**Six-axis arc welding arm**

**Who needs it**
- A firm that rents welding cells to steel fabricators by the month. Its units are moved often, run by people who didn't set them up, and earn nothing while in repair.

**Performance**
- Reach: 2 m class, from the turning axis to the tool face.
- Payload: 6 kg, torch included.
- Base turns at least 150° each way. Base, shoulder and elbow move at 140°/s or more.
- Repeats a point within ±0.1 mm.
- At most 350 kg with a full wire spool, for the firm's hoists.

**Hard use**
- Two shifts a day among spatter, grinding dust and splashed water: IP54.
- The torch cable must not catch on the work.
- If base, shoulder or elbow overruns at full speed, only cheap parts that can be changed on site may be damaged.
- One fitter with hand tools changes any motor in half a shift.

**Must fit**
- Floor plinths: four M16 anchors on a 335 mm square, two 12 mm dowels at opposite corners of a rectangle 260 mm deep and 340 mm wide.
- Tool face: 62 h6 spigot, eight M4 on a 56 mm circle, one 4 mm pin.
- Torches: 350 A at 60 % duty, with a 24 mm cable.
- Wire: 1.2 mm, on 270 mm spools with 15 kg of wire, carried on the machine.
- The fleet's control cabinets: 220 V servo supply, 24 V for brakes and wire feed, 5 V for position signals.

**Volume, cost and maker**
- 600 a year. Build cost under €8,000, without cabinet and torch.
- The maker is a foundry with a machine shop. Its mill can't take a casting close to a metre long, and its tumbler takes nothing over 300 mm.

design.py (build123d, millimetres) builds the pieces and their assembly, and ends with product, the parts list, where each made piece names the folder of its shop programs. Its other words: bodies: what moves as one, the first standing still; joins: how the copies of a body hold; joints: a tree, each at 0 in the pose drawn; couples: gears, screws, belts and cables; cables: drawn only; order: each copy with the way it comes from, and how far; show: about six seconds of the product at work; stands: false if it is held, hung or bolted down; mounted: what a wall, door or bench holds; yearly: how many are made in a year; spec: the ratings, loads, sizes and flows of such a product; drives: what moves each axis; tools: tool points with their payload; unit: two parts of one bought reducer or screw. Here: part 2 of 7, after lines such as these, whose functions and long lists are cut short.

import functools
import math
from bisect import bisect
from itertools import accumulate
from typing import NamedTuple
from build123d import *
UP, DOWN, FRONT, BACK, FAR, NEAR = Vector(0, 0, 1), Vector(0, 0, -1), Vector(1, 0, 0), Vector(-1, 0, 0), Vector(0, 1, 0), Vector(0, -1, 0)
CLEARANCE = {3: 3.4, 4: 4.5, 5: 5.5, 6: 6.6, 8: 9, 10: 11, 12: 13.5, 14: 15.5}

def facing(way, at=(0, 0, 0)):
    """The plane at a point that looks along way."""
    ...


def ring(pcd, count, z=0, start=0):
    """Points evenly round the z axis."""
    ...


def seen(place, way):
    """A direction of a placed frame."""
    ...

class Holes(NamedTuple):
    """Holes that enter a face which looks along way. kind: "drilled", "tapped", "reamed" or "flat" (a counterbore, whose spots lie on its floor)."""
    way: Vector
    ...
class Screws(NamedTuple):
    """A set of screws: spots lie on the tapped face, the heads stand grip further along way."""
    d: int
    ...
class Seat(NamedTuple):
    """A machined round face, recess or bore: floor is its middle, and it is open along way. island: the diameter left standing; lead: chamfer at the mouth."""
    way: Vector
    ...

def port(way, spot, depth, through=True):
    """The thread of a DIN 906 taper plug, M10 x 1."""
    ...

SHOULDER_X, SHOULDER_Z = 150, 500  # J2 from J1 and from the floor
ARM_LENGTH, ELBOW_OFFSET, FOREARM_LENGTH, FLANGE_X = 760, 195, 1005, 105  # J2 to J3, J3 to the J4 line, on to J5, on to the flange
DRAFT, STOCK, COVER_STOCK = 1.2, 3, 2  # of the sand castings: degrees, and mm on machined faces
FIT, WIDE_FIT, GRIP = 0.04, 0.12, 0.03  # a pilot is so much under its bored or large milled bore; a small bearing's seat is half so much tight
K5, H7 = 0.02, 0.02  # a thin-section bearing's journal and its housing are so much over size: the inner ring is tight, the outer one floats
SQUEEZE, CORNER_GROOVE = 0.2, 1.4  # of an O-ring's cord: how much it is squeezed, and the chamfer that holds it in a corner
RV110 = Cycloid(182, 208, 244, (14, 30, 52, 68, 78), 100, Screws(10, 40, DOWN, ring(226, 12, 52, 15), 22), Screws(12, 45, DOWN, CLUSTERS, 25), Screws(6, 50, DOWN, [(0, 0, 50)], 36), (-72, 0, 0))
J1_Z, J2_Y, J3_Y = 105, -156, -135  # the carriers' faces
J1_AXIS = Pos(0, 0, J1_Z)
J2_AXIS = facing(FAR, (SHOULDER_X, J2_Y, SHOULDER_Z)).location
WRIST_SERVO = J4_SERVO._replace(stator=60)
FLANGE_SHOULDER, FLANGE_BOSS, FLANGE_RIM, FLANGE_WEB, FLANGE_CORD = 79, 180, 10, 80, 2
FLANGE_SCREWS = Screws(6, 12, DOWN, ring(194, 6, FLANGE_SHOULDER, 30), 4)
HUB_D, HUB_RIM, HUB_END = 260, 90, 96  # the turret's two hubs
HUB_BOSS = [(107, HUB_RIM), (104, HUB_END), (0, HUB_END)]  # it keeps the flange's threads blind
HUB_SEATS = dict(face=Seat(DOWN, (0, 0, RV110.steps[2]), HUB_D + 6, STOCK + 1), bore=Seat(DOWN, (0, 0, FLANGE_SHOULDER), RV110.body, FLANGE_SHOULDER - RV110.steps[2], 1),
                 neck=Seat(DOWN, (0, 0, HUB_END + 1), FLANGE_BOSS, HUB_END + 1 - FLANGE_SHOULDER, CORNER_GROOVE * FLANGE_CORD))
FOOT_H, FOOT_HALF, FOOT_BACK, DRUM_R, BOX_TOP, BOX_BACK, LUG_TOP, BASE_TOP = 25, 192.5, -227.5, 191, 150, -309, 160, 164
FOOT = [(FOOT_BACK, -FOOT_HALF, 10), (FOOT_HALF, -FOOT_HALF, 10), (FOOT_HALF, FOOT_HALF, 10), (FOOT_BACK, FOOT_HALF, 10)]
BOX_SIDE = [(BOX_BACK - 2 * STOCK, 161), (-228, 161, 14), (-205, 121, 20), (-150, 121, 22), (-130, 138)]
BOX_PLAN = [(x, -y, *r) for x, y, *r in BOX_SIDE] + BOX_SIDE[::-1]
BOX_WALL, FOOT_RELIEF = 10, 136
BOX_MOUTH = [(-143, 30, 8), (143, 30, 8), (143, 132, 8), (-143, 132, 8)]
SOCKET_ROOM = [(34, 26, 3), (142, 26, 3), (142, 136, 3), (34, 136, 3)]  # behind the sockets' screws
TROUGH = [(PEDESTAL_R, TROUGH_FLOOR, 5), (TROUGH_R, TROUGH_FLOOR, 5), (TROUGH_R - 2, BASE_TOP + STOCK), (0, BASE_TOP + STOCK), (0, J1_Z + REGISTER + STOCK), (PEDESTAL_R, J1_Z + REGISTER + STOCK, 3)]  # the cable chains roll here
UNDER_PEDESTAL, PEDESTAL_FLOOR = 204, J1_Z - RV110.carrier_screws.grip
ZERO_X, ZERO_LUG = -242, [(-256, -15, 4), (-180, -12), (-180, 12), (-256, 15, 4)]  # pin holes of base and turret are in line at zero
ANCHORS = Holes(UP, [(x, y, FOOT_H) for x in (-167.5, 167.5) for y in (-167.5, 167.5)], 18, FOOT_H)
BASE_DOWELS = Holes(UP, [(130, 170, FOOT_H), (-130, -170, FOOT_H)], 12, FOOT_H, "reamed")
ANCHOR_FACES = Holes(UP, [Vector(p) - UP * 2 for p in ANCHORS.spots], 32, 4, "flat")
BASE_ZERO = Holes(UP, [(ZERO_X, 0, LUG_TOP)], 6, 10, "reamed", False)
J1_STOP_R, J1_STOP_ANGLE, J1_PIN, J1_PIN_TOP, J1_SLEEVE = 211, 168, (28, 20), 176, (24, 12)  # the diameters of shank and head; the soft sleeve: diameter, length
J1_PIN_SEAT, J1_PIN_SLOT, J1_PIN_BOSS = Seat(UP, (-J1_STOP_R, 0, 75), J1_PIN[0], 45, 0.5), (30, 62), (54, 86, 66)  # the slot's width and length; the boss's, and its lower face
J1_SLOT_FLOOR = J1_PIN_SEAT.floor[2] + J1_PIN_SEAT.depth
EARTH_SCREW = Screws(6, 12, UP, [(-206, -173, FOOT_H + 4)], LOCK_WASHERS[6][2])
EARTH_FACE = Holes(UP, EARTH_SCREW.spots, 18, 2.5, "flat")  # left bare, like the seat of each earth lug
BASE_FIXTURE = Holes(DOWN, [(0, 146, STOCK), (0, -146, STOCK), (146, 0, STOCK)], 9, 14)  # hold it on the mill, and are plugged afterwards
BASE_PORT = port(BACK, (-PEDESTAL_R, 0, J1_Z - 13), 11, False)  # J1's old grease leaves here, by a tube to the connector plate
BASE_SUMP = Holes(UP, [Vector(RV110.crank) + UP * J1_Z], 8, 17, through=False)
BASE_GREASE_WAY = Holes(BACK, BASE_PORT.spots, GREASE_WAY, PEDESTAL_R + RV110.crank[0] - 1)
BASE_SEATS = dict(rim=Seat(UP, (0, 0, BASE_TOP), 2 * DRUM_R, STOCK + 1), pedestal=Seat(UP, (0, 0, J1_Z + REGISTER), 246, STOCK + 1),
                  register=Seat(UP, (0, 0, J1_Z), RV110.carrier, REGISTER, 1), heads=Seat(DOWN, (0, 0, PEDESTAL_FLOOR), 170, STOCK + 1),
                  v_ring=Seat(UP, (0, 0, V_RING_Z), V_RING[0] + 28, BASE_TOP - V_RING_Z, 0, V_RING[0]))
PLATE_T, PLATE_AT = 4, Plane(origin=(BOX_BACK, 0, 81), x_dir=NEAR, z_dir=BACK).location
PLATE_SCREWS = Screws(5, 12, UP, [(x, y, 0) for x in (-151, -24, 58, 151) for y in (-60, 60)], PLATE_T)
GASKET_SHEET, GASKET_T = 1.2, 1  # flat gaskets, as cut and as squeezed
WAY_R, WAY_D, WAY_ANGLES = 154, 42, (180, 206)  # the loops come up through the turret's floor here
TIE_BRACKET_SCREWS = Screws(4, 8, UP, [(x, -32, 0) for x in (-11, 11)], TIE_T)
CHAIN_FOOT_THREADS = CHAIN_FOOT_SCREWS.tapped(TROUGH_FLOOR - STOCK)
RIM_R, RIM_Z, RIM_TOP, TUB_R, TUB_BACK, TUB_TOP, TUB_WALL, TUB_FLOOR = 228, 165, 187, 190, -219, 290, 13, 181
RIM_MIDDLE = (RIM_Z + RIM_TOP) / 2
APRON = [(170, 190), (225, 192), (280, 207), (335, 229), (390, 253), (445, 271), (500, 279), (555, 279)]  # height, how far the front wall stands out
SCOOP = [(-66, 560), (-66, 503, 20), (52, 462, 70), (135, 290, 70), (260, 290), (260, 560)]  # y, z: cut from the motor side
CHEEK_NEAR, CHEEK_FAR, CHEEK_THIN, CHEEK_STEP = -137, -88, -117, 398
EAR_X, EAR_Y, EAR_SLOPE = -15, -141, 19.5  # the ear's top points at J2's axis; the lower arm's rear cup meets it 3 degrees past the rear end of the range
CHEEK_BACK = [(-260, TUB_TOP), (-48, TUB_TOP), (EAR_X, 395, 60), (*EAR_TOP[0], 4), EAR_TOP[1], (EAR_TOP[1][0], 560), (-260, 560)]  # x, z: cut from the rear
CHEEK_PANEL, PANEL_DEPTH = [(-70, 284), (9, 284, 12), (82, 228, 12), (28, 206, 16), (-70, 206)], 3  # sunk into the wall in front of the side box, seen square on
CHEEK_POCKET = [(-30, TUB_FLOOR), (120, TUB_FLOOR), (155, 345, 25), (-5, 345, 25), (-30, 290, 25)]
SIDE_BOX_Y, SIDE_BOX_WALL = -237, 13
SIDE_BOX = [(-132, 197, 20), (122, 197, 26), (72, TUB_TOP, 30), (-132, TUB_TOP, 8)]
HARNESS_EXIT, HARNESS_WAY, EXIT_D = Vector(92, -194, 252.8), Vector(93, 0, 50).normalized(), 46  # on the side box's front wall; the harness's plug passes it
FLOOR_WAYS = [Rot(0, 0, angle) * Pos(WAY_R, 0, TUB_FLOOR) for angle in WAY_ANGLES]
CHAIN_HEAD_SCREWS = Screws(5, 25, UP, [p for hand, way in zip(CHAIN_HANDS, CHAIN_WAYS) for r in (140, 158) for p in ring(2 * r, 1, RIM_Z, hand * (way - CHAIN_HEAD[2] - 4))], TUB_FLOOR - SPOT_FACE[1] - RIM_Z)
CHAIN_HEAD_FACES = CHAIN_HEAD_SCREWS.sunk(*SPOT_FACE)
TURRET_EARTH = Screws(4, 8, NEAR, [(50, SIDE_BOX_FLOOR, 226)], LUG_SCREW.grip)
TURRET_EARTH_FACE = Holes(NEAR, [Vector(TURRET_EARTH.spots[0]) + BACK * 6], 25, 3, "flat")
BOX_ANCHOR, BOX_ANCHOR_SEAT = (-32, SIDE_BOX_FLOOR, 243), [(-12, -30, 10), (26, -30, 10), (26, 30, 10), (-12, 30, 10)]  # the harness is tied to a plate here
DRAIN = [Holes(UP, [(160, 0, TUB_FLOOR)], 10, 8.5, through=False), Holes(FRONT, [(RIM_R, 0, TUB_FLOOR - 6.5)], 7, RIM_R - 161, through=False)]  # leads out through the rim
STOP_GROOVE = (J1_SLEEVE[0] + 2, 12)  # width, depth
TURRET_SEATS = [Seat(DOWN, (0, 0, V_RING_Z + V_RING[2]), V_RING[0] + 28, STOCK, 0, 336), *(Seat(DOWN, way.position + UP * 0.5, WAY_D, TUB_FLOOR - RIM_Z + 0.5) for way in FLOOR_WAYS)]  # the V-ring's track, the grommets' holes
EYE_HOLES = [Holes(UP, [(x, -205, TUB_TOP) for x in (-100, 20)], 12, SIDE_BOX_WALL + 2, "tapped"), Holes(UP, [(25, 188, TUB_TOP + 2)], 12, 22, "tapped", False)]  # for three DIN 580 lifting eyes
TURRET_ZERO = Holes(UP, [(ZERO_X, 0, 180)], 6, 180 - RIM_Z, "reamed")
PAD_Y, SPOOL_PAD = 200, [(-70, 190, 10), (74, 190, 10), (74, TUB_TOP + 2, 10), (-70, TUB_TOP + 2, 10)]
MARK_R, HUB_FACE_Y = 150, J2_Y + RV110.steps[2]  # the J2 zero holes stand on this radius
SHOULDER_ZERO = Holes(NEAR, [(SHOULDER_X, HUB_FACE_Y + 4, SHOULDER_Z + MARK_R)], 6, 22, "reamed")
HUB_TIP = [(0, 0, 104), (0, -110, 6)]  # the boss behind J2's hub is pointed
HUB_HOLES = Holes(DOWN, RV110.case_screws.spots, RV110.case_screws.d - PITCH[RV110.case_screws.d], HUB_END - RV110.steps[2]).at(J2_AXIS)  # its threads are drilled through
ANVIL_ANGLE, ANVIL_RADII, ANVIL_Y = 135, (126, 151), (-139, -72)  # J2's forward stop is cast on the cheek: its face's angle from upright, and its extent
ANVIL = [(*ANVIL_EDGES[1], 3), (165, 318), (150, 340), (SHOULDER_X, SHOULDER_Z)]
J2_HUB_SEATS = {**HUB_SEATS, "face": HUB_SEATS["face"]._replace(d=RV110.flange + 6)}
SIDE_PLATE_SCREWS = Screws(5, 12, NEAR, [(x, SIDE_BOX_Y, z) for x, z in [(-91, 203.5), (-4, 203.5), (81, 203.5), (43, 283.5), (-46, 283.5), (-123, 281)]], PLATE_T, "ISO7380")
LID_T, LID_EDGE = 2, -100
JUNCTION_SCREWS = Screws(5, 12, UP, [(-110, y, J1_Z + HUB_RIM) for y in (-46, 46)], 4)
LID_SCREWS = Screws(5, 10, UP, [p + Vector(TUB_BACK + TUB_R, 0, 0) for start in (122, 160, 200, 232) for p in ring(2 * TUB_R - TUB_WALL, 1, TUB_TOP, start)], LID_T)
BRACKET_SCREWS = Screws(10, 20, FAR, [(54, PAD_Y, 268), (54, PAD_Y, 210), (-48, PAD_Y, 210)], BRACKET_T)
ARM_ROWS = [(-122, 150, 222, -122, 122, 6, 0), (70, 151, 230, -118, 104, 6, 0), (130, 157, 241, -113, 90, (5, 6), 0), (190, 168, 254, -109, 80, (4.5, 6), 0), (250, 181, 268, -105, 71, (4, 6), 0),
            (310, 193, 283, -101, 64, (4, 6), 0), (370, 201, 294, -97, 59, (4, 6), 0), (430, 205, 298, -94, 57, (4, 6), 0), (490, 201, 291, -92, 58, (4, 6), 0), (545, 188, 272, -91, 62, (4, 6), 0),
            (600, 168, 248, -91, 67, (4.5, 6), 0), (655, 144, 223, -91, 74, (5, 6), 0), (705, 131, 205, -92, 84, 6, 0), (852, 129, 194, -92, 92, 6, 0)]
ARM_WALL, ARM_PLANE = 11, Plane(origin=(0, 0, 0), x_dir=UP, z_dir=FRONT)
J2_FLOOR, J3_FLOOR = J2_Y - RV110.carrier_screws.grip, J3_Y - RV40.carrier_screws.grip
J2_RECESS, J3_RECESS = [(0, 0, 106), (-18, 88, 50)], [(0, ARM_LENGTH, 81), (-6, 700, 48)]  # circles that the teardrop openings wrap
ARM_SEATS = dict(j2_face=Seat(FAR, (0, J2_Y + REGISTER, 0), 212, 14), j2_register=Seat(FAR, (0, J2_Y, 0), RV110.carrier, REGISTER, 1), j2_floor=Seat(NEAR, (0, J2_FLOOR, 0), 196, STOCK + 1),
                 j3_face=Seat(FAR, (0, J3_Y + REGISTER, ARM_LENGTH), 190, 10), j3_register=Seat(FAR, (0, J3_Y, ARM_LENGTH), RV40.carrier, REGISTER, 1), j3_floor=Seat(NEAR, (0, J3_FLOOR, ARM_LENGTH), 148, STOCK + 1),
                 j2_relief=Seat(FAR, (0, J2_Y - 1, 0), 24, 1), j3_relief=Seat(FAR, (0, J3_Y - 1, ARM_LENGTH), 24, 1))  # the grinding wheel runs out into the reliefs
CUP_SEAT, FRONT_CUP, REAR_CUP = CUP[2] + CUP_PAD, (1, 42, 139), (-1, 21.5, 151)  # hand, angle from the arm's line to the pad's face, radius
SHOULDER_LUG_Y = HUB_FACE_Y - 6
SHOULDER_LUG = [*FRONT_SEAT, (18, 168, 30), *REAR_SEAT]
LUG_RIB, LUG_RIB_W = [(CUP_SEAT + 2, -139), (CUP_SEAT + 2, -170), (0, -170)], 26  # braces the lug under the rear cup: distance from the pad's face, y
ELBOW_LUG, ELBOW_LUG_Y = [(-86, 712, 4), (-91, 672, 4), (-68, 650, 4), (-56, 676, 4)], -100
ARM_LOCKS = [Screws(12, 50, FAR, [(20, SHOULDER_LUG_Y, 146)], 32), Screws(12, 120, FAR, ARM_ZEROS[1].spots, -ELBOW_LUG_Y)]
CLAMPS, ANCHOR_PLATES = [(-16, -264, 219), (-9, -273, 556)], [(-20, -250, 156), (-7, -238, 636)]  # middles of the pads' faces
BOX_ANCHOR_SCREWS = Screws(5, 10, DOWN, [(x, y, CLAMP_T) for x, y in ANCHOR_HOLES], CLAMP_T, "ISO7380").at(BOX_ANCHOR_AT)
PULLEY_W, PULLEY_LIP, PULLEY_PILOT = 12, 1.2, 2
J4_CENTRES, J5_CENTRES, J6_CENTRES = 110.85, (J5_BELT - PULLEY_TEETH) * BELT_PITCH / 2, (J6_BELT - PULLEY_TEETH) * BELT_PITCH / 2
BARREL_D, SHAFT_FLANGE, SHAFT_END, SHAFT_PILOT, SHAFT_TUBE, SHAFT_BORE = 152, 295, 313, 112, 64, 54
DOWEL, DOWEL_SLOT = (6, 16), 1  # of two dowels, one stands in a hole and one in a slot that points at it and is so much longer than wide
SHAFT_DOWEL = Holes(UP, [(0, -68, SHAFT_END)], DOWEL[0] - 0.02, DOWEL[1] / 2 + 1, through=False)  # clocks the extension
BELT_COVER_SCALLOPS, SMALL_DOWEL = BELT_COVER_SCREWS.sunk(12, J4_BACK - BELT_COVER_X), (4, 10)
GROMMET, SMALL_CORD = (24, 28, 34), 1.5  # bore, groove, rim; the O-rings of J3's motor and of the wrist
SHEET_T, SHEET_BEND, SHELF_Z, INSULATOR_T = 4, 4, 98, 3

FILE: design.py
FEEDER_X, FEEDER_R, FEEDER_DROP, FEEDER_FOOT_T = -78, 73, 8, 8
FEEDER_FOOT = [(-153, -34, 8), (-3, -34, 8), (-3, 60, 8), (-153, 60, 8)]
FEEDER_BUSH = (CLEARANCE[4], 8, 14.5, 16, 4)  # the feeder is at welding potential, so its screws pass through bushes that reach into the insulating plate: bore, diameter, length, flange, its thickness
FEEDER_SCREWS = Screws(4, 20, UP, [(x, y, SHELF_Z + SHEET_T) for x in (-143, -13) for y in (-25, 51)], INSULATOR_T + FEEDER_FOOT_T + FEEDER_BUSH[4])
FEEDER_HOLES = Holes(UP, [Vector(p) + UP * (INSULATOR_T + FEEDER_FOOT_T) for p in FEEDER_SCREWS.spots], FEEDER_BUSH[1], FEEDER_FOOT_T)
FEEDER_AT, FEEDER_FACES, ROLL_D, ROLL_X, KNOB_X, OUTLET = Pos(FEEDER_X, 0, ELBOW_OFFSET), (-14, 8, 30), 30, 32, 64, (22, 160)  # outlet: diameter, end
TERMINAL_X, VALVE_X, KNOB_Z, FEED_MOTOR_Z = 108, 127, 30, -25
ROLLS, ROLL_W, ROLL_STUD = [(x, FEEDER_FACES[1], z) for x in (-ROLL_X, ROLL_X) for z in (-ROLL_D / 2, ROLL_D / 2)], 14, 8  # each has its gear behind it
FEED_GEAR_D, ARM_PIVOT, ARM_TAIL, INLET = 36.8, (11, 34), 7, (17, 14)  # the motor's gear turns both lower rolls; each upper roll is on an arm, whose tail a knob presses down; the conduit's collet
KNOB_HOLES = Holes(UP, [(x, -3, KNOB_Z - ARM_TAIL - 1) for x in (-KNOB_X, KNOB_X)], 8, 12, "tapped", False)
TERMINAL_BOX, VALVE_PLUG, SENSOR_PLUG = (58, 72, 124, 40), (VALVE_X, 20, -58), (146, 21, 0)  # on the motor: front, from, to, height; the ends of its two branches
OUTLET_HOLE, VALVE_HOLE = Holes(FRONT, [(KNOB_X + 10, 0, 0)], 12, 10, "tapped", False), Holes(DOWN, [(VALVE_X, 0, -OUTLET[0] / 2)], 8, 6, "tapped")
FEED_MOTOR_SCREWS = Screws(5, 30, NEAR, [(x, FEEDER_FACES[2], z) for x, z in ((-26, -46), (26, -46), (0, 15))], FEEDER_FACES[2] - FEEDER_FACES[1])

# ---- Extension, stations along the forearm
EXTENSION_END, EXTENSION_FLANGE, EXTENSION_WEB, WAIST_R, WAIST_BORE, TUNNEL_D = 502, 327, 490, 60, 106, 68
EXTENSION = [(0, SHAFT_END - 2 * STOCK), (BARREL_D / 2, SHAFT_END - 2 * STOCK), (BARREL_D / 2, EXTENSION_FLANGE + 1, 2), (WAIST_R, EXTENSION_FLANGE + 2, 3), (WAIST_R, 476, 40), (BARREL_D / 2, 493, 3),
             (BARREL_D / 2, EXTENSION_END + 2 * STOCK), (0, EXTENSION_END + 2 * STOCK)]
RIB_HALF, WINDOW_X, WINDOW_Y, WINDOW_PLATE, WINDOW = 13, 407, 62, (140, 72, 26, 2), (112, 40, 16)  # plate and window: length, height, corner
EXTENSION_SCREWS = Screws(6, 30, UP, [p for a in (-62, -42, 42, 62) for p in ring(136, 2, SHAFT_END, a)], EXTENSION_FLANGE - SHAFT_END)
SEAM = (136, 3)  # the step in front of the front flange: diameter, length
SCREW_WAYS = Holes(UP, [p + UP * (EXTENSION_END - SEAM[1] - SHAFT_END) for p in EXTENSION_SCREWS.spots], 10.5, 29)  # they and their driver pass the front flange here
WAY_FACES = Holes(UP, SCREW_WAYS.spots, 14, SEAM[1], "flat")  # clear the step, so that the drill starts on one level
HEAD_RELIEF = (40, 81, 7)  # the disc cutter's diameter, how far out it stands, its width
WINDOW_SCREWS = Screws(4, 8, UP, [(x, y, 0) for x in (-39, 39) for y in (-29, 29)], WINDOW_PLATE[3], "ISO7380")
WINDOWS = [facing(way, way * WINDOW_Y + FRONT * WINDOW_X).location for way in (NEAR, FAR)]
FOREARM_AXIS = facing(FRONT).location
FOREARM_SCREWS = Screws(6, 35, UP, ring(84, 8, EXTENSION_END, 22.5), 20.5).at(FOREARM_AXIS)  # driven from between the beams
FOREARM_HEADS = Seat(FRONT, (EXTENSION_END + FOREARM_SCREWS.grip, 0, 0), 96, 3)
DOWEL_SPOTS = [(EXTENSION_END, y, 0) for y in (-60, 60)]
DOWEL_SEATS = Holes(BACK, DOWEL_SPOTS, DOWEL[0] - 0.02, DOWEL[1] / 2 + 1, through=False)
FRONT_DOWEL_HOLE, FRONT_DOWEL_SLOT = (Holes(FRONT, [spot], DOWEL[0], DOWEL_SEATS.depth, "reamed", False) for spot in DOWEL_SPOTS)
EXTENSION_DOWEL = Holes(DOWN, SHAFT_DOWEL.spots, DOWEL[0], DOWEL[1] / 2 + 1, "reamed", False).at(FOREARM_AXIS)
EXTENSION_THREADS = FOREARM_SCREWS.tapped(EXTENSION_END - EXTENSION_WEB + 2)
EXTENSION_SEATS = dict(pilot=Seat(DOWN, (0, 0, SHAFT_END + 4), SHAFT_PILOT, 4, 0.5).at(FOREARM_AXIS), seam=Seat(FRONT, (EXTENSION_END - SEAM[1], 0, 0), BARREL_D + 12, SEAM[1], 0, SEAM[0]))

# ---- Forearm. Its side outline wraps these circles (x, z, radius; negative where it is hollow)
BEAM = [(547, 21, 33), (688, -244, -250), (FOREARM_LENGTH, 0, 59), (680, -73, 200), (556, 85, 42)]
BEAM_DRAFT, BEAM_INSIDE, BEAM_FLOOR, BEAM_FACE, BEAM_RIM, ROOF, ROOF_END, REAR_WALL = 2, 63, 70, 84, 12, 8, 805, 524
BEAM_EDGE = BEAM_FACE * math.tan(math.radians(BEAM_DRAFT))  # the outline draws in so much at the covers
CHIN = [(EXTENSION_END - STOCK - 3, -84), (519, -84), (578, -26, 120), (650, 12), (650, 84), (EXTENSION_END - STOCK - 3, 84)]
TUNNEL = [(-BEAM_INSIDE, -62, 58), (BEAM_INSIDE, -62, 58), (BEAM_INSIDE, 118, 14), (-BEAM_INSIDE, 118, 14)]
LONG_COVER_H, LONG_COVER_WALL, LONG_COVER_SEAT = 17, 3.5, 5
LIMITER = (4.1, 8)  # the gasket is squeezed down to the DIN 988 rings that lie in it
COVER_SPOTS = [(524, 92), (523.5, 24), (631, 117.5), (599, 5), (770.5, 102), (714, 14), (879, 78.5), (851, -15), (981, 56), (962, -41), (1054.5, -4)]
LONG_COVER_SCREWS = [Screws(4, 16, way, [(x, way.Y * BEAM_FACE, z) for x, z in COVER_SPOTS], GASKET_T + LONG_COVER_SEAT) for way in (NEAR, FAR)]
BEAM_BOSSES = [(828, 103, UP), (728, -7, DOWN)]  # x, z
NOSE_PAD, CHIN_PANEL = [(FOREARM_LENGTH + 40, -27), (FOREARM_LENGTH + 62, -25, 4), (FOREARM_LENGTH + 62, 25, 4), (FOREARM_LENGTH + 40, 27)], (10, 26, 2, 516, -43)  # on the far beam's end; sunk into the chin
J5_ZERO = Holes(NEAR, [(COVER_SPOTS[9][0], -BEAM_FACE, COVER_SPOTS[9][1])], 3, BEAM_FACE - BEAM_INSIDE, "reamed")  # with this cover screw out, a pin goes on into the wrist when that points straight down
J5_BELT_RISE, J6_BELT_RISE, MOTOR_SEAT, PULLEY_Y = 9, 11.5, 71, 84
J5_DRIVE = Pos(FOREARM_LENGTH, 0, 0) * Rot(0, J5_BELT_RISE, 0) * facing(NEAR).location  # x points away from the motor, z out of the beam
J6_DRIVE = Pos(FOREARM_LENGTH, 0, 0) * Rot(0, J6_BELT_RISE, 0) * facing(FAR).location
MOTOR_PLACES = [J5_DRIVE * Pos(-J5_CENTRES, 0, MOTOR_SEAT) * Rot(0, 0, J5_BELT_RISE), J6_DRIVE * Pos(-J6_CENTRES, 0, MOTOR_SEAT) * Rot(0, 0, -J6_BELT_RISE)]
MOTOR_PLATE, MOTOR_WINDOW, MOTOR_SLOT = (104, 68, 8), (76, 63, 4), 3  # length, height, corner
WRIST_MOTOR_SCREWS = Screws(5, 12, UP, ring(WRIST_SERVO.pcd, 4, 0, 45), SHEET_T)
MOTOR_PLATE_SCREWS = Screws(5, 12, UP, [(x, hand * y, 0) for x, y in ((-44, 12), (44, 6)) for hand in (-1, 1)], SHEET_T)  # the front pair lies between the belt's runs
LEDGE_Z, LEDGE_X, LEDGE, UNDER_T, UNDER_HALF, UNDER_X, UNDER_RISE = 33, (636, 735), (13, 48, 10), 1.5, 61, (560, 750), (45, 60)  # ledge: length, inner edge, height; the guard's tail: angle, length
UNDER_SCREWS = Screws(4, 8, DOWN, [(x, y, LEDGE_Z) for x in LEDGE_X for y in (-55, 55)], UNDER_T, "ISO7380")
FIXTURE_HOLES = [Holes(way, [way * BEAM_FLOOR + Vector(x, 0, z) for x, z in ((775, 74), (556, 12))], 5.5, BEAM_FLOOR - BEAM_INSIDE) for way in (NEAR, FAR)]  # hold it on the mill, and are plugged afterwards

# ---- J5, stations out from the middle plane
J5_RATIO, J5_OUTPUT, J5_SEAT, J5_BODY, J5_FLANGE, J5_PILOT, SLOT_FACE = 80, 48, 72, 70, 88, 50, 26
J5_PARTS = dict(case=[(32, 52), (J5_BODY / 2 - FIT / 2, 52), (J5_BODY / 2 - FIT / 2, J5_SEAT), (J5_FLANGE / 2, J5_SEAT), (J5_FLANGE / 2, 80), (7.05, 80), (7.05, 74.2), (25.5, 74.2), (25.5, 60), (32, 60)],
                bearing=[(25.03, 52), (32, 52), (32, 60), (25.03, 60)],
                output=[(0, J5_OUTPUT), (J5_PILOT / 2 - FIT / 2, J5_OUTPUT), (J5_PILOT / 2 - FIT / 2, 74), (23.5, 74), (23.5, 61), (0, 61)],
                input=[(0, 61.2), (7, 61.2), (7, 66), (23.4, 66), (23.4, 74), (7, 74), (7, PULLEY_Y + PULLEY_W), (0, PULLEY_Y + PULLEY_W)])
J5_CASE_SCREWS = Screws(4, 16, UP, ring(80, 8, J5_SEAT, 22.5), 8)
J5_OUTPUT_SCREWS = Screws(5, 30, DOWN, ring(28, 8, J5_OUTPUT, 22.5), J5_OUTPUT - SLOT_FACE)
FORK_BEARING, FORK_BEARING_Y, FORK_FLOAT, FORK_CLIP = (65, 85, 10), 65.5, 0.3, (88.5, 3.15)  # its outer ring floats; groove for the DIN 472 circlip
FORK_GROOVE = Seat(UP, (0, 0, FORK_BEARING_Y + FORK_BEARING[2]), *FORK_CLIP).at(J6_DRIVE)
FOREARM_SEATS = dict(j5_seat=Seat(UP, (0, 0, J5_SEAT), J5_FLANGE + 1, BEAM_FACE - J5_SEAT).at(J5_DRIVE), j5_bore=Seat(UP, (0, 0, BEAM_INSIDE - 1), J5_BODY, J5_SEAT - BEAM_INSIDE + 1, 0.5).at(J5_DRIVE),
                     bearing=Seat(UP, (0, 0, FORK_BEARING_Y - FORK_FLOAT), FORK_BEARING[1] + H7, BEAM_FACE - FORK_BEARING_Y + FORK_FLOAT, 0.5).at(J6_DRIVE),
                     shoulder=Seat(UP, (0, 0, BEAM_INSIDE - 1), 80, FORK_BEARING_Y - FORK_FLOAT - BEAM_INSIDE + 1).at(J6_DRIVE))

# ---- Wrist and J6
NEAR_AXIS, FAR_AXIS, J6_AXIS = facing(NEAR).location, facing(FAR).location, facing(FRONT).location  # in the wrist
WRIST_HALF, CHEEK_R, SLOT_HALF, SLOT_END, NOSE_BACK, NOSE_X, NOSE_T = 61, 46, 24, 19.5, 44, 92, 7
NOSE = [(-61, -60, 16), (-30, -60, 20), (-20, -64, 20), (20, -64, 20), (30, -60, 20), (61, -60, 16), (61, 60, 16), (30, 60, 20), (20, 64, 20), (-20, 64, 20), (-30, 60, 20), (-61, 60, 16)]
J6_RATIO, J6_BORE, J6_TUBE, J6_BODY, J6_SHOULDER, J6_HUB, J6_OUTPUT, WHEEL_ROOM = 30, 44, 47, 110, 48, 36, 86, 23
J6_PARTS = dict(case=[(37, J6_SHOULDER), (J6_BODY / 2 - FIT / 2, J6_SHOULDER), (J6_BODY / 2 - FIT / 2, 84), (45, 84), (45, 72), (38.5, 72), (38.5, 56), (40, 56), (40, 49), (37, 49)],
                bearing=[(38.05, 72), (45, 72), (45, 84), (38.05, 84)],
                output=[(J6_TUBE / 2, 75), (36, 75), (36, 58), (38, 58), (38, J6_OUTPUT), (J6_TUBE / 2, J6_OUTPUT)],
                input=[(24.2, J6_HUB), (32.5 - FIT / 2, J6_HUB), (32.5 - FIT / 2, 56.05), (34, 56.05), (34, 58), (35.9, 58), (35.9, 65), (30, 65), (30, 65.95), (27.5 - FIT / 2, 65.95), (27.5 - FIT / 2, 74.8), (24.2, 74.8)])
J6_INPUT_BEARINGS = [(65, 80, 49, 56), (55, 72, 66, 75)]  # the unit's own, which hold the bevel wheel: bore, diameter, from, to
J6_CASE_SCREWS = Screws(4, 40, UP, ring(101, 8, J6_SHOULDER, 22.5), 32)
BEVEL_MODULE, PINION_TEETH, WHEEL_TEETH, BEVEL_FACE, BEVEL_SPIRAL, WHEEL_WEB = 1.5, 40, 54, 8, 35, 32  # 11 m/s at J6's top speed
SHIM_T = 0.5  # pinion and wheel each stand on a shim, chosen from 0.3 to 0.8 to set the contact pattern and the backlash
WHEEL_SCREWS = Screws(3, 10, DOWN, ring(56.5, 6, J6_HUB, 30), J6_HUB - WHEEL_WEB)
PINION_KEY = (5, 5, 10)  # DIN 6885 A
PINION_BEARING, PINION_BEARINGS_Y, PINION_CLIP = (15, 28, 7), (50, 65), (14.3, 1.1)  # 6902; groove for the DIN 471 circlip
WAVE_WASHER = (15.2, 19, 0.3, 1.3, 1.1)  # bore, diameter, strip, height drawn and fitted: it preloads the pair with 80 N, more than the 21 N with which the teeth draw the pinion in
PINION_GROOVE = PINION_BEARINGS_Y[1] + PINION_BEARING[2] + 1
CARTRIDGE_SEAT, CARTRIDGE_PILOT, CARTRIDGE_FLANGE, CARTRIDGE_END, ACCESS_D = 56, 64, 78, 82, 38
CARTRIDGE_GROOVE = (CARTRIDGE_PILOT - 2 * (1 - SQUEEZE) * SMALL_CORD, 52.5, 54.5)  # for its O-ring: diameter, from, to
CARTRIDGE_SCREWS = Screws(3, 12, UP, ring(71, 6, CARTRIDGE_SEAT - SHIM_T, 30), 5 + SHIM_T)
TUBE_SEAL, NOSE_SEAL, NOSE_SPIGOT = (J6_TUBE, 55, 4), (62, 80, 7), 5
NOSE_SCREWS = Screws(5, 16, UP, [(x, y, NOSE_X) for x in (-50, 50) for y in (-50, 50)], 3)
J6_ZERO = Holes(UP, ring(131, 2, NOSE_X + NOSE_T, 125), 4, NOSE_T, "reamed")  # a gauge on these two holes finds the flange's pin hole at zero
WRIST_ZERO = Holes(NEAR, [(-J5_ZERO.spots[0][2], -WRIST_HALF + 1, J5_ZERO.spots[0][0] - FOREARM_LENGTH)], J5_ZERO.d, 6, "reamed", False)
CABLE_LIP = [(SLOT_END - 2, 34.5, 12.5), (NOSE_BACK + 2, 35, 14.5)]  # x, z, radius: the torch cable bends over these round lips, clear of the tool flange's tube
WRIST_CONE = [(49, 13), (58, NOSE_BACK + 2)]  # radius, x: the gear room's outside
CONE_SLOPE = Vector(WRIST_CONE[1]) - Vector(WRIST_CONE[0])
WRIST_PLUGS = [port(Vector(-CONE_SLOPE.X, 0, hand * CONE_SLOPE.Y).normalized(), (x, 0, hand * r), 12) for r, x, _ in [Vector(WRIST_CONE[0]) + CONE_SLOPE * 0.55] for hand in (-1, 1)]  # grease goes in below, and the old leaves above
TEST_SCREW = Screws(4, 6, UP, [(65, 0, 63)], 0)  # on top of the nose: set in sealant, it shuts the port where the wrist is tried for leaks
TEST_HOLES = [TEST_SCREW.sunk(10, 1.5), TEST_SCREW.tapped(TEST_SCREW.spots[0][2] - J6_BODY / 2)]
SETTING_BORE = Holes(NEAR, [(0, -J5_OUTPUT, 0)], 16, WRIST_HALF + J5_OUTPUT, "reamed")  # reamed through both cheeks with J5's register; the other side's bores are centred on it
WRIST_SEATS = dict(reducer=Seat(UP, (0, 0, J6_SHOULDER), J6_BODY, NOSE_X - J6_SHOULDER, CORNER_GROOVE * SMALL_CORD).at(J6_AXIS), wheel=Seat(UP, (0, 0, WHEEL_ROOM + 4), 88, J6_SHOULDER - WHEEL_ROOM - 4).at(J6_AXIS),
                   teeth=Seat(UP, (0, 0, WHEEL_ROOM), 88, 4, 0, 61).at(J6_AXIS), seal=Seat(UP, (0, 0, WHEEL_ROOM), TUBE_SEAL[1], 4, 0.3).at(J6_AXIS), tube=Seat(UP, (0, 0, SLOT_END - 2), J6_TUBE + 0.6, 6).at(J6_AXIS),
                   j5_recess=Seat(UP, (0, 0, J5_OUTPUT + 3), J5_BODY + 3, 12).at(NEAR_AXIS), j5_pilot=Seat(UP, (0, 0, J5_OUTPUT), J5_PILOT, 3, 0.5).at(NEAR_AXIS),
                   flange=Seat(UP, (0, 0, CARTRIDGE_SEAT - SHIM_T), CARTRIDGE_FLANGE + 1, 7).at(FAR_AXIS), pinion=Seat(UP, (0, 0, 31), CARTRIDGE_PILOT, CARTRIDGE_SEAT - SHIM_T - 31, 0.5).at(FAR_AXIS),
                   access=Seat(UP, (0, 0, 22), ACCESS_D, 9, 0.3).at(FAR_AXIS), heads=Seat(UP, (0, 0, -SLOT_FACE), ACCESS_D - 1, 4).at(FAR_AXIS))

SPIGOT_D = 62
TOOL_HOLES = Holes(UP, ring(56, 8, FLANGE_X, 22.5), 4, 8, "tapped", False)
TOOL_PIN = Holes(UP, ring(56, 1, FLANGE_X, 282.5), 4, 6, "reamed", False)
TOOL_PIN_SEAT = Holes(DOWN, TOOL_PIN.spots, SMALL_DOWEL[0] - 0.02, 6, "reamed")  # in the torch mount
FLANGE_BOLTS = Screws(3, 20, UP, ring(54, 8, J6_OUTPUT), 13.5)

# ---- Torch
MOUNT_D, MOUNT_BORE, MOUNT_END, MOUNT_LIP = 79, 66, 158, 4
MOUNT_RECESS = SPIGOT_D + 0.1  # easy on the standard spigot, so that the pin finds its hole
MOUNT_SCREWS = Screws(4, 12, UP, TOOL_HOLES.spots, 6)
SENSOR_SCREWS = Screws(3, 16, UP, ring(72.5, 6, MOUNT_END), 8)
SENSOR = [(4, 126), (15, 126), (15, 152), (MOUNT_BORE / 2 - FIT / 2, 152), (MOUNT_BORE / 2 - FIT / 2, MOUNT_END), (38.5, MOUNT_END), (38.5, 166), (29, 166), (29, 172), (31, 174), (31, 199), (24, 203), (24, 212), (20, 214),
          (20, 222), (23, 224), (23, 245), (14, 252), (8, 252), (8, 225), (4, 225)]
NECK_D, NECK_KNEE, NECK_ANGLE, NECK_RADIUS, NECK_TAIL, NOZZLE = 16, 378, 36, 60, 58, (19, 82)
NOZZLE_AT = Pos(NECK_KNEE, 0, 0) * Rot(0, NECK_ANGLE, 0) * facing(FRONT, (NECK_TAIL, 0, 0)).location


def wrapped(circles):
    """The closed line that wraps circles (x, y, radius) anticlockwise; a negative radius is hollow, and 0 a corner."""
    runs = []
    for (xa, ya, ra), (xb, yb, rb) in zip(circles, circles[1:] + circles[:1]):
        heading = math.atan2(yb - ya, xb - xa) - math.asin(max(-1, min(1, (rb - ra) / math.hypot(xb - xa, yb - ya))))
        out = Vector(math.sin(heading), -math.cos(heading))
        runs.append((Vector(xa, ya) + out * ra, Vector(xb, yb) + out * rb, heading))
    edges = []
    for (_, _, r), (_, start, heading), (end, onward, _) in zip(circles, runs[-1:] + runs, runs):
        if r:
            edges.append(Edge.make_tangent_arc(start, Vector(math.cos(heading), math.sin(heading)), end))
        if (onward - end).length > 1e-5:
            edges.append(Edge.make_line(end, onward))
    return Wire(edges)


def lobed(circles, plane=Plane.XY, inset=0):
    """A sketch that wraps circles, drawn in by inset."""
    return plane * Face(wrapped([(x, y, r - inset) for x, y, r in circles]))


def outline(corners, plane=Plane.XY, inset=0):
    """A sketch through corners (x, y) or (x, y, radius), drawn in by inset."""
    if sum(a[0] * b[1] - b[0] * a[1] for a, b in zip(corners, corners[1:] + corners[:1])) < 0:
        corners = corners[::-1]
    circles = []
    for before, (x, y, *radius), after in zip(corners[-1:] + corners, corners, corners[1:] + corners[:1]):
        a, b = Vector(x - before[0], y - before[1]).normalized(), Vector(after[0] - x, after[1] - y).normalized()
        inward, side = Vector(-a.Y - b.Y, a.X + b.X) / (1 + a.dot(b)), math.copysign(1, a.cross(b).Z)
        r = side * max(radius[0] - side * inset, 1) if radius else 0
        centre = Vector(x, y) + inward * (inset + r)
        circles.append((centre.X, centre.Y, r))
    return plane * Face(wrapped(circles))


def oblong(length, height, corner=0, x=0, y=0):
    """The corners of a rectangle round (x, y)."""
    return [(x + a * length / 2, y + b * height / 2, *([corner] if corner else [])) for a, b in ((-1, -1), (1, -1), (1, 1), (-1, 1))]


def disc(d, way=UP, at=(0, 0, 0)):
    return Face(Wire.make_circle(d / 2, facing(way, at)))


def level(z):
    return Plane.XY.offset(z)


def side(y):
    """The plane of x and z at y; it looks to the near side."""
    return Plane.XZ.offset(-y)


def across(x):
    return Plane.YZ.offset(x)


def spin(profile, place=Pos(), mode=Mode.ADD):
    """Revolves a profile of (radius, z) about the z axis of place."""
    revolve(place * outline(profile, Plane.XZ), Axis(place.position, seen(place, UP)), mode=mode)


def drill(*patterns):
    for holes in patterns:
        r, depth = holes.d / 2, holes.depth
        if holes.kind == "flat":
            profile = [(0, depth), (r, depth), (r, 0), (0, 0)]
        elif holes.through:
            profile = [(0, 1), (r, 1), (r, -depth - 0.5), (0, -depth - 0.5)]
        else:
            core, extra = {"tapped": (r - holes.pitch / 2, 2 * holes.pitch), "reamed": (r - 0.1, 1), "drilled": (r, 0)}[holes.kind]
            profile = [(0, 1), (r, 1), (r, -depth), *([(core, -depth), (core, -depth - extra)] if extra else []), (0, -depth - extra - 0.6 * core)]
        with Locations(*[facing(holes.way, p) for p in holes.spots]):
            add(Solid.revolve(outline(profile, Plane.XZ), 360, Axis.Z), mode=Mode.SUBTRACT)


def dowel_slot(hole):
    """A dowel's hole, drawn out along y."""
    ends = [(0, hand * DOWEL_SLOT / 2, hole.d / 2) for hand in (-1, 1)]
    extrude(lobed(ends, Plane(origin=hole.spots[0], x_dir=FAR.cross(hole.way), z_dir=hole.way)), hole.depth, dir=-hole.way, mode=Mode.SUBTRACT)


def bore(*seats):
    for seat in seats:
        r, mouth = seat.d / 2, seat.depth
        top = [(r, mouth - seat.lead), (r + seat.lead, mouth)] if seat.lead else [(r, mouth)]
        spin([(seat.island / 2, 0), (r, 0), *top, (seat.island / 2, mouth)], facing(seat.way, seat.floor).location, Mode.SUBTRACT)


def punch(*patterns):
    """Round holes in the sketch at hand: (spots, diameter)."""
    for spots, d in patterns:
        for spot in spots:
            add(disc(d, UP, (*tuple(spot)[:2], 0)), mode=Mode.SUBTRACT)


def tube(bore_d, outer_d, start, end, lead=0):
    """The profile of a ring, with its outer edges chamfered by lead."""
    r = outer_d / 2
    rim = [(r - lead, start), (r, start + lead), (r, end - lead), (r - lead, end)] if lead else [(r, start), (r, end)]
    return [(bore_d / 2, start), *rim, (bore_d / 2, end)]


def broken(profile):
    """A profile of (radius, z) or (radius, z, chamfer), with its chamfers drawn."""
    points = []
    for before, (r, z, *lead), after in zip(profile[-1:] + profile, profile, profile[1:] + profile[:1]):
        points += [tuple(Vector(r, z) + (Vector(*end[:2]) - Vector(r, z)).normalized() * lead[0])[:2] for end in (before, after)] if lead else [(r, z)]
    return points


def hexagon(flats, plane):
    return outline([tuple(p)[:2] for p in ring(flats / math.cos(math.pi / 6), 6)], plane)


def face_off(way, at, size=(1400, 1400), depth=20):
    """Mills flat what stands out along way."""
    extrude(outline(oblong(*size), facing(way, at)), depth, mode=Mode.SUBTRACT)


def blend(radius, where=lambda point: True):
    """Rounds the corners that the last feature made."""
    fillet([edge for edge in edges(Select.NEW) if where(edge @ 0.5)], radius)


def dome(shape, plane, height, roll, wall=0, below=0):
    """A cover's skin over shape(plane, inset): drafted sides that roll over into its top. With wall, the room inside; below carries it on past the joint."""
    with BuildPart() as skin:
        extrude(shape(plane.offset(-below), wall), height - wall + below, dir=plane.z_dir, taper=2)
        fillet(faces().sort_by(Axis(plane.origin, plane.z_dir))[-1].edges(), roll - wall)
    return skin.part


def section(x, y0, y1, z0, z1, n, mid, slope):
    """The outline across X at x: y0 to y1 wide at height mid, z0 to z1 high; n is its fullness above and below. Both halves lean in from mid by slope, the draft."""
    y, half, edges = (y0 + y1) / 2, (y1 - y0) / 2, []
    for high, power in zip((z1 - mid, z0 - mid), n):
        lean = min(slope * abs(high), 0.6 * half)
        turns = [k * math.pi / 400 for k in range(401)]
        rise = [abs(math.sin(t)) ** (2 / power) if 0 < k < 400 else 0 for k, t in enumerate(turns)]
        fine = [Vector(x, y + (half - lean * r) * math.copysign(abs(math.cos(t)) ** (2 / power), math.cos(t)), mid + high * r) for t, r in zip(turns, rise)]
        run = [0, *accumulate((b - a).length for a, b in zip(fine, fine[1:]))]
        spots = [(bisect(run, s := run[-1] * k / 20) - 1, s) for k in range(1, 20)]
        points = [fine[0], *(fine[i] + (fine[i + 1] - fine[i]) * ((s - run[i]) / (run[i + 1] - run[i])) for i, s in spots), fine[-1]]
        ways = [Vector(0, -lean, way * high).normalized() * (run[-1] / 20) for way in (1, -1)]
        edges.append(Edge.make_spline(points, ways, parameters=list(range(21)), scale=False))
    return Wire(edges)


def barrel(row, depth):
    """Rows that close an end as an eye of radius depth."""
    x, y0, y1, z0, z1, n, mid = row
    return [(x + depth * (1 - math.sqrt(1 - f * f)), y0 + 5 * (1 - f) ** 2, y1 - 5 * (1 - f) ** 2, z0 * f, z1 * f, n, mid) for f in (0.1, 0.2, 0.3, 0.4, 0.5, 0.6, 0.7, 0.8, 0.87, 0.93, 0.97, 0.99, 1)]


def even(rows, count):
    """Rows at even steps, on curves that pass through the given ones and never overshoot them."""
    flat = [(*r[:5], *(r[5] if isinstance(r[5], tuple) else (r[5], r[5])), r[6]) for r in rows]
    steps = [math.hypot(b[0] - a[0], max(abs(v - u) for u, v in zip(a[1:5], b[1:5]))) for a, b in zip(flat, flat[1:])]
    rates = [[(v - u) / h for u, v in zip(a, b)] for a, b, h in zip(flat, flat[1:], steps)]
    slopes = [rates[0], *([2 * p * q / (p + q) if p * q > 0 else 0 for p, q in zip(a, b)] for a, b in zip(rates, rates[1:])), rates[-1]]
    out = []
    for i in range(count):
        s, k = i * sum(steps) / (count - 1), 0
        while k < len(steps) - 1 and s > steps[k]:
            s, k = s - steps[k], k + 1
        t, h = s / steps[k], steps[k]
        r = [(1 + 2 * t) * (1 - t) ** 2 * a + t * (1 - t) ** 2 * h * p + t * t * (3 - 2 * t) * b + t * t * (t - 1) * h * q for a, b, p, q in zip(flat[k], flat[k + 1], slopes[k], slopes[k + 1])]
        out.append((*r[:5], (r[5], r[6]), r[7]))
    return out


def flowing(rows, plane, count):
    """A smooth solid along the plane's X through rows."""
    return Solid.make_loft([plane * section(*row, math.tan(math.radians(2))) for row in even(rows, count)])


# ---- Castings: each is its body as cast, less its cored room, and is then machined

@functools.cache
def base_body():
    parting = level(FOOT_H / 2)
    with BuildPart() as box:
        extrude(outline(BOX_PLAN, parting), BOX_TOP - FOOT_H / 2, taper=DRAFT)
        fillet([e for e in faces().sort_by(Axis.Z)[-1].edges() if BOX_BACK < e.center().X < -131], 4)
    with BuildPart() as body:
        extrude(outline(FOOT, parting), FOOT_H, taper=DRAFT)
        spin([(DRUM_R - 0.5, FOOT_H, 9), (400, FOOT_H), (400, 50), (DRUM_R - 1, 50)], mode=Mode.SUBTRACT)  # the drum blends into the foot
        extrude(outline(FOOT, parting), -FOOT_H / 2 - STOCK, taper=DRAFT)
        for relief in (oblong(600, FOOT_RELIEF), oblong(FOOT_RELIEF, 600)):
            extrude(outline(relief, level(-STOCK - 1)), 2 * STOCK + 1, taper=20, mode=Mode.SUBTRACT)
        spin([(0, FOOT_H / 2), (DRUM_R, FOOT_H / 2), (DRUM_R - 3, BOX_TOP + 0.5, 2), (DRUM_R - 6, BOX_TOP + 0.5), (DRUM_R - 6.5, BASE_TOP + STOCK), (0, BASE_TOP + STOCK)])
        add(box.part)
        blend(6, lambda p: FOOT_H + 20 < p.Z < BOX_TOP - 20)
        extrude(outline(ZERO_LUG, level(BOX_TOP - 1)), LUG_TOP - BOX_TOP + 1, taper=3)
        extrude(disc(26, UP, Vector(EARTH_SCREW.spots[0]) - UP * 5), 7, taper=5)
    return body.part


def pin_slot(size, z):
    """A round-ended plan about J1's stop pin; size is its width and length."""
    return lobed([(-J1_STOP_R, hand * (size[1] - size[0]) / 2, size[0] / 2) for hand in (-1, 1)], level(z))

@functools.cache
def base_room():
    with BuildPart() as room:
        inner = [(BOX_BACK + 16, y) if x < BOX_BACK else (x, y, *(radius + 4 for radius in r)) for x, y, *r in BOX_PLAN]
        extrude(outline(inner, level(FOOT_H - 1), BOX_WALL + 2), BOX_TOP - BOX_WALL - FOOT_H + 1)
        fillet([e for e in edges() if e.center().X < -131], 5)
        for opening in (BOX_MOUTH, SOCKET_ROOM):
            extrude(outline(opening, across(BOX_BACK - 10)), 45)
        extrude(outline(oblong(50, 2 * (BOX_SIDE[3][1] - BOX_WALL - 2), 0, -150), level(FOOT_H - 1)), BOX_TOP - BOX_WALL - FOOT_H + 1)
        extrude(disc(250), BOX_TOP, mode=Mode.SUBTRACT)
        extrude(pin_slot(J1_PIN_BOSS, J1_PIN_BOSS[2]), BOX_TOP - J1_PIN_BOSS[2], taper=-DRAFT, mode=Mode.SUBTRACT)  # the stop pin's boss hangs from the roof
        spin(TROUGH)
        spin([(0, -25), (UNDER_PEDESTAL / 2 + 0.5, -25), (UNDER_PEDESTAL / 2 - 3, PEDESTAL_FLOOR - STOCK, 12), (0, PEDESTAL_FLOOR - STOCK)])
    return room.part


def make_base():
    with BuildPart() as base:
        add(base_body())
        add(base_room(), mode=Mode.SUBTRACT)
        face_off(DOWN, (0, 0, 0))
        face_off(BACK, (BOX_BACK, 0, 0))
        extrude(pin_slot(J1_PIN_SLOT, J1_SLOT_FLOOR), BASE_TOP - J1_SLOT_FLOOR, mode=Mode.SUBTRACT)
        bore(*BASE_SEATS.values(), J1_PIN_SEAT)
        drill(ANCHORS, ANCHOR_FACES, BASE_FIXTURE, BASE_DOWELS, BASE_ZERO, CHAIN_FOOT_THREADS, BASE_PORT, BASE_SUMP, BASE_GREASE_WAY, EARTH_FACE, EARTH_SCREW.tapped(),
              RV110.carrier_screws.at(J1_AXIS).clear(), PLATE_SCREWS.at(PLATE_AT).tapped())
    return base.part


def tub(wall):
    """The turret's round wall, which leans out towards the shoulder, and widens towards the rim by the draft."""
    rings = []
    for z, front in APRON:
        r = TUB_R + (TUB_TOP - min(z, APRON[4][0])) * math.tan(math.radians(DRAFT))
        rings.append(lobed([(TUB_BACK + TUB_R, 0, r), (front - r, 0, r)], level(z), wall).outer_wire())
    return Solid.make_loft(rings)


@functools.cache
def turret_body():
    with BuildPart() as anvil:
        with BuildSketch(side(ANVIL_Y[1])):
            add(outline(ANVIL))
            add(disc(2 * ANVIL_RADII[0], UP, (SHOULDER_X, SHOULDER_Z)), mode=Mode.SUBTRACT)
        extrude(amount=ANVIL_Y[1] - ANVIL_Y[0])
    with BuildPart() as body:
        add(tub(0))
        extrude(outline(CHEEK_BACK, side(250)), 500, mode=Mode.SUBTRACT)
        extrude(outline(SCOOP, across(-100)), 400, mode=Mode.SUBTRACT)
        blend(4, lambda p: p.X > 100 and p.Z > TUB_TOP + 1)
        extrude(outline([(-250, TUB_TOP), (CHEEK_NEAR, TUB_TOP), (CHEEK_NEAR, CHEEK_STEP, 8), (EAR_Y, CHEEK_STEP + 4, 4), (EAR_Y, 505), (-60, 505), (-60, 600), (-250, 600)], across(-100)), 400, mode=Mode.SUBTRACT)
        blend(6, lambda p: p.X > 100 and TUB_TOP + 1 < p.Z < CHEEK_STEP - 10)
        extrude(disc(HUB_D + 6, NEAR, (SHOULDER_X, HUB_FACE_Y, SHOULDER_Z)), 60, mode=Mode.SUBTRACT)
        add(anvil.part)
        add(extrude(Rot(0, 0, 45) * outline(CHEEK_PANEL, side(-20)), 220, mode=Mode.PRIVATE) - tub(PANEL_DEPTH), mode=Mode.SUBTRACT)
        spin([(0, RV110.steps[2] - STOCK), (HUB_D / 2, RV110.steps[2] - STOCK), (HUB_D / 2, HUB_RIM, 5), *HUB_BOSS], J2_AXIS)
        extrude(J2_AXIS * lobed(HUB_TIP, level(HUB_END), 0.5), HUB_END - HUB_RIM + 1, dir=NEAR, taper=-20)
        extrude(outline([(SHOULDER_X - 20, 620), (SHOULDER_X + 40, 620), (SHOULDER_X + 34, 662, 5), (SHOULDER_X - 14, 662, 5)], side(HUB_FACE_Y + 26)), 22)
        blend(3)
        spin([(0, J1_Z + RV110.steps[2] - STOCK), (HUB_D / 2, J1_Z + RV110.steps[2] - STOCK), (HUB_D / 2 + 1, RIM_Z), (RIM_R - 0.3, RIM_Z), (RIM_R, RIM_MIDDLE), (RIM_R - 0.3, RIM_TOP, 3), (TUB_R + 3, RIM_TOP + 0.5, 10), (TUB_R - 3, 206), (0, 206)])
        lug = outline([(ZERO_X - 17, -15, 4), (-220, -18), (-220, 18), (ZERO_X - 17, 15, 4)], level(RIM_MIDDLE))
        add(extrude(lug, 180 - RIM_MIDDLE, taper=3, mode=Mode.PRIVATE) + extrude(lug, RIM_Z - RIM_MIDDLE, taper=3, mode=Mode.PRIVATE))
        extrude(outline(SIDE_BOX, side(SIDE_BOX_Y - STOCK), 0.4), SIDE_BOX_Y - STOCK - CHEEK_NEAR - 15, taper=-0.5)
        face_off(UP, (LID_EDGE - 15, CHEEK_NEAR - 8, TUB_TOP), (40, 70), 2)
        extrude(outline(SPOOL_PAD, side(PAD_Y + STOCK)), 50, taper=-0.5)
    return body.part


@functools.cache
def turret_room():
    with BuildPart() as room:
        add(tub(TUB_WALL))
        extrude(outline(oblong(700, 700), level(TUB_FLOOR)), -50, mode=Mode.SUBTRACT)
        blend(6)
        extrude(outline([(-260, -250), (300, -250), (300, CHEEK_FAR), (-48, CHEEK_FAR, 8), (-48, -128, 8), (-260, -128)]), 600, mode=Mode.SUBTRACT)
        extrude(outline(CHEEK_POCKET, side(CHEEK_FAR + 1)), CHEEK_FAR + 1 - CHEEK_THIN)
        fillet(faces().filter_by(lambda f: abs(f.center().Y - CHEEK_THIN) < 0.1).edges(), 4)
        extrude(outline(SIDE_BOX, side(CHEEK_NEAR - 1), SIDE_BOX_WALL), CHEEK_NEAR - SIDE_BOX_Y + STOCK + 2)
        extrude(outline(oblong(58, 60, 10, -87, 243), side(-110)), 40)
        for axis in (J1_AXIS, J2_AXIS):
            spin([(0, RV110.steps[2]), (HUB_D / 2 + 0.5, RV110.steps[2]), (HUB_D / 2 + 0.5, HUB_RIM, 5), *HUB_BOSS], axis, Mode.SUBTRACT)
            spin([(0, RV110.steps[2] - STOCK - 1), (RV110.body / 2 - STOCK, RV110.steps[2] - STOCK - 1), (RV110.body / 2 - STOCK, FLANGE_SHOULDER - STOCK), (FLANGE_BOSS / 2 - STOCK, FLANGE_SHOULDER - STOCK),
                  (FLANGE_BOSS / 2 - STOCK, HUB_END + 2), (0, HUB_END + 2)], axis)
        for way in FLOOR_WAYS:
            extrude(disc(WAY_D - 2 * STOCK, DOWN, way.position + UP), TUB_FLOOR - RIM_Z + 2)
    return room.part


def harness_way():
    return Solid.make_cylinder(EXIT_D / 2, 52, Plane(origin=HARNESS_EXIT - HARNESS_WAY * 32, z_dir=HARNESS_WAY))


def stop_groove(width, z):
    """The plan of the groove in which J1's stop pin runs."""
    angles = [180 + J1_STOP_ANGLE * k / 4 for k in range(-4, 5)]
    outer, middle, inner = ([Vector(J1_STOP_R + hand * width / 2, 0, z).rotate(Axis.Z, angle) for angle in angles] for hand in (1, 0, -1))
    tips = [p + Vector(0, hand * width / 2).rotate(Axis.Z, angle) for p, angle, hand in ((middle[0], angles[0], -1), (middle[-1], angles[-1], 1))]
    points = [*outer, tips[1], *inner[::-1], tips[0], outer[0]]
    return Face(Wire([Edge.make_three_point_arc(*points[k:k + 3]) for k in range(0, len(points) - 1, 2)]))


def make_turret():
    with BuildPart() as turret:
        add(turret_body())
        add([turret_room(), harness_way()], mode=Mode.SUBTRACT)
        face_off(NEAR, (0, SIDE_BOX_Y, 0))
        face_off(FAR, (0, PAD_Y, 242), (170, 106), STOCK + 1)
        extrude(outline(BOX_ANCHOR_SEAT, facing(NEAR, BOX_ANCHOR)), STOCK, mode=Mode.SUBTRACT)
        extrude(stop_groove(STOP_GROOVE[0], RIM_Z), STOP_GROOVE[1], dir=UP, mode=Mode.SUBTRACT)
        for axis, seats in ((J1_AXIS, HUB_SEATS), (J2_AXIS, J2_HUB_SEATS)):
            bore(*[seat.at(axis) for seat in seats.values()])
            drill(RV110.case_screws.at(axis).tapped(), FLANGE_SCREWS.at(axis).tapped())
        bore(*TURRET_SEATS)
        drill(*DRAIN, *EYE_HOLES, CHAIN_HEAD_FACES, CHAIN_HEAD_SCREWS.clear(), HUB_HOLES, TURRET_ZERO, SHOULDER_ZERO, ARM_LOCKS[0].at(Pos(SHOULDER_X, 0, SHOULDER_Z)).clear(), SIDE_PLATE_SCREWS.tapped(), LID_SCREWS.tapped(), BRACKET_SCREWS.tapped(), TURRET_EARTH_FACE, TURRET_EARTH.tapped(),
              BOX_ANCHOR_SCREWS.tapped(), JUNCTION_SCREWS.tapped(), *[TIE_BRACKET_SCREWS.at(way).tapped() for way in FLOOR_WAYS])
    return turret.part


@functools.cache
def arm_skin():
    return flowing(barrel(ARM_ROWS[0], ARM_ROWS[0][4]) + ARM_ROWS[1:-1] + barrel(ARM_ROWS[-1], -ARM_ROWS[-1][4])[::-1], ARM_PLANE, 56)


@functools.cache
def arm_body():
    with BuildPart() as body:
        add(arm_skin())
        for seat, d in ((ARM_SEATS["j2_face"], 206), (ARM_SEATS["j3_face"], 160)):  # joint faces, with stock
            spin([(0, -12), (d / 2 + 2, -12), (d / 2, STOCK), (0, STOCK + 3)], facing(seat.way, seat.floor).location)
        for x, y, z in CLAMPS + ANCHOR_PLATES:
            for way, reach in ((1, x + 30), (-1, x - 30)):
                extrude(outline(oblong(22, 22, 3, y + 11 - STOCK, z), across(0)), reach, taper=2)
    return body.part


@functools.cache
def arm_lugs():
    with BuildPart() as lugs:
        extrude(outline(SHOULDER_LUG, side(SHOULDER_LUG_Y)), 60)
        extrude(Rot(0, -REAR_CUP[1], 0) * outline(LUG_RIB, level(REAR_CUP[2])), LUG_RIB_W / 2, both=True)
        extrude(outline(ELBOW_LUG, side(ELBOW_LUG_Y)), 54)
    return lugs.part


@functools.cache
def arm_room():
    rows = [(s, inner + ARM_WALL + 0.5, outer - ARM_WALL - 0.5, back + ARM_WALL, front - ARM_WALL, 4, mid) for s, inner, outer, back, front, _, mid in ARM_ROWS[1:-1]]
    with BuildPart() as recesses:
        for circles, floor in ((J2_RECESS, J2_FLOOR), (J3_RECESS, J3_FLOOR)):
            extrude(lobed(circles, side(floor - STOCK)), 85, taper=-2)
            fillet(faces(Select.LAST).sort_by(Axis.Y)[-1].edges(), 5)
    with BuildPart() as room:
        add(flowing(rows, ARM_PLANE, 22))
        for z, d, floor in ((0, 218, J2_FLOOR), (ARM_LENGTH, 168, J3_FLOOR)):  # the eyes' floors stay solid
            extrude(disc(d, FAR, (0, floor - STOCK, z)), 60, mode=Mode.SUBTRACT)
        add(recesses.part)
    return room.part
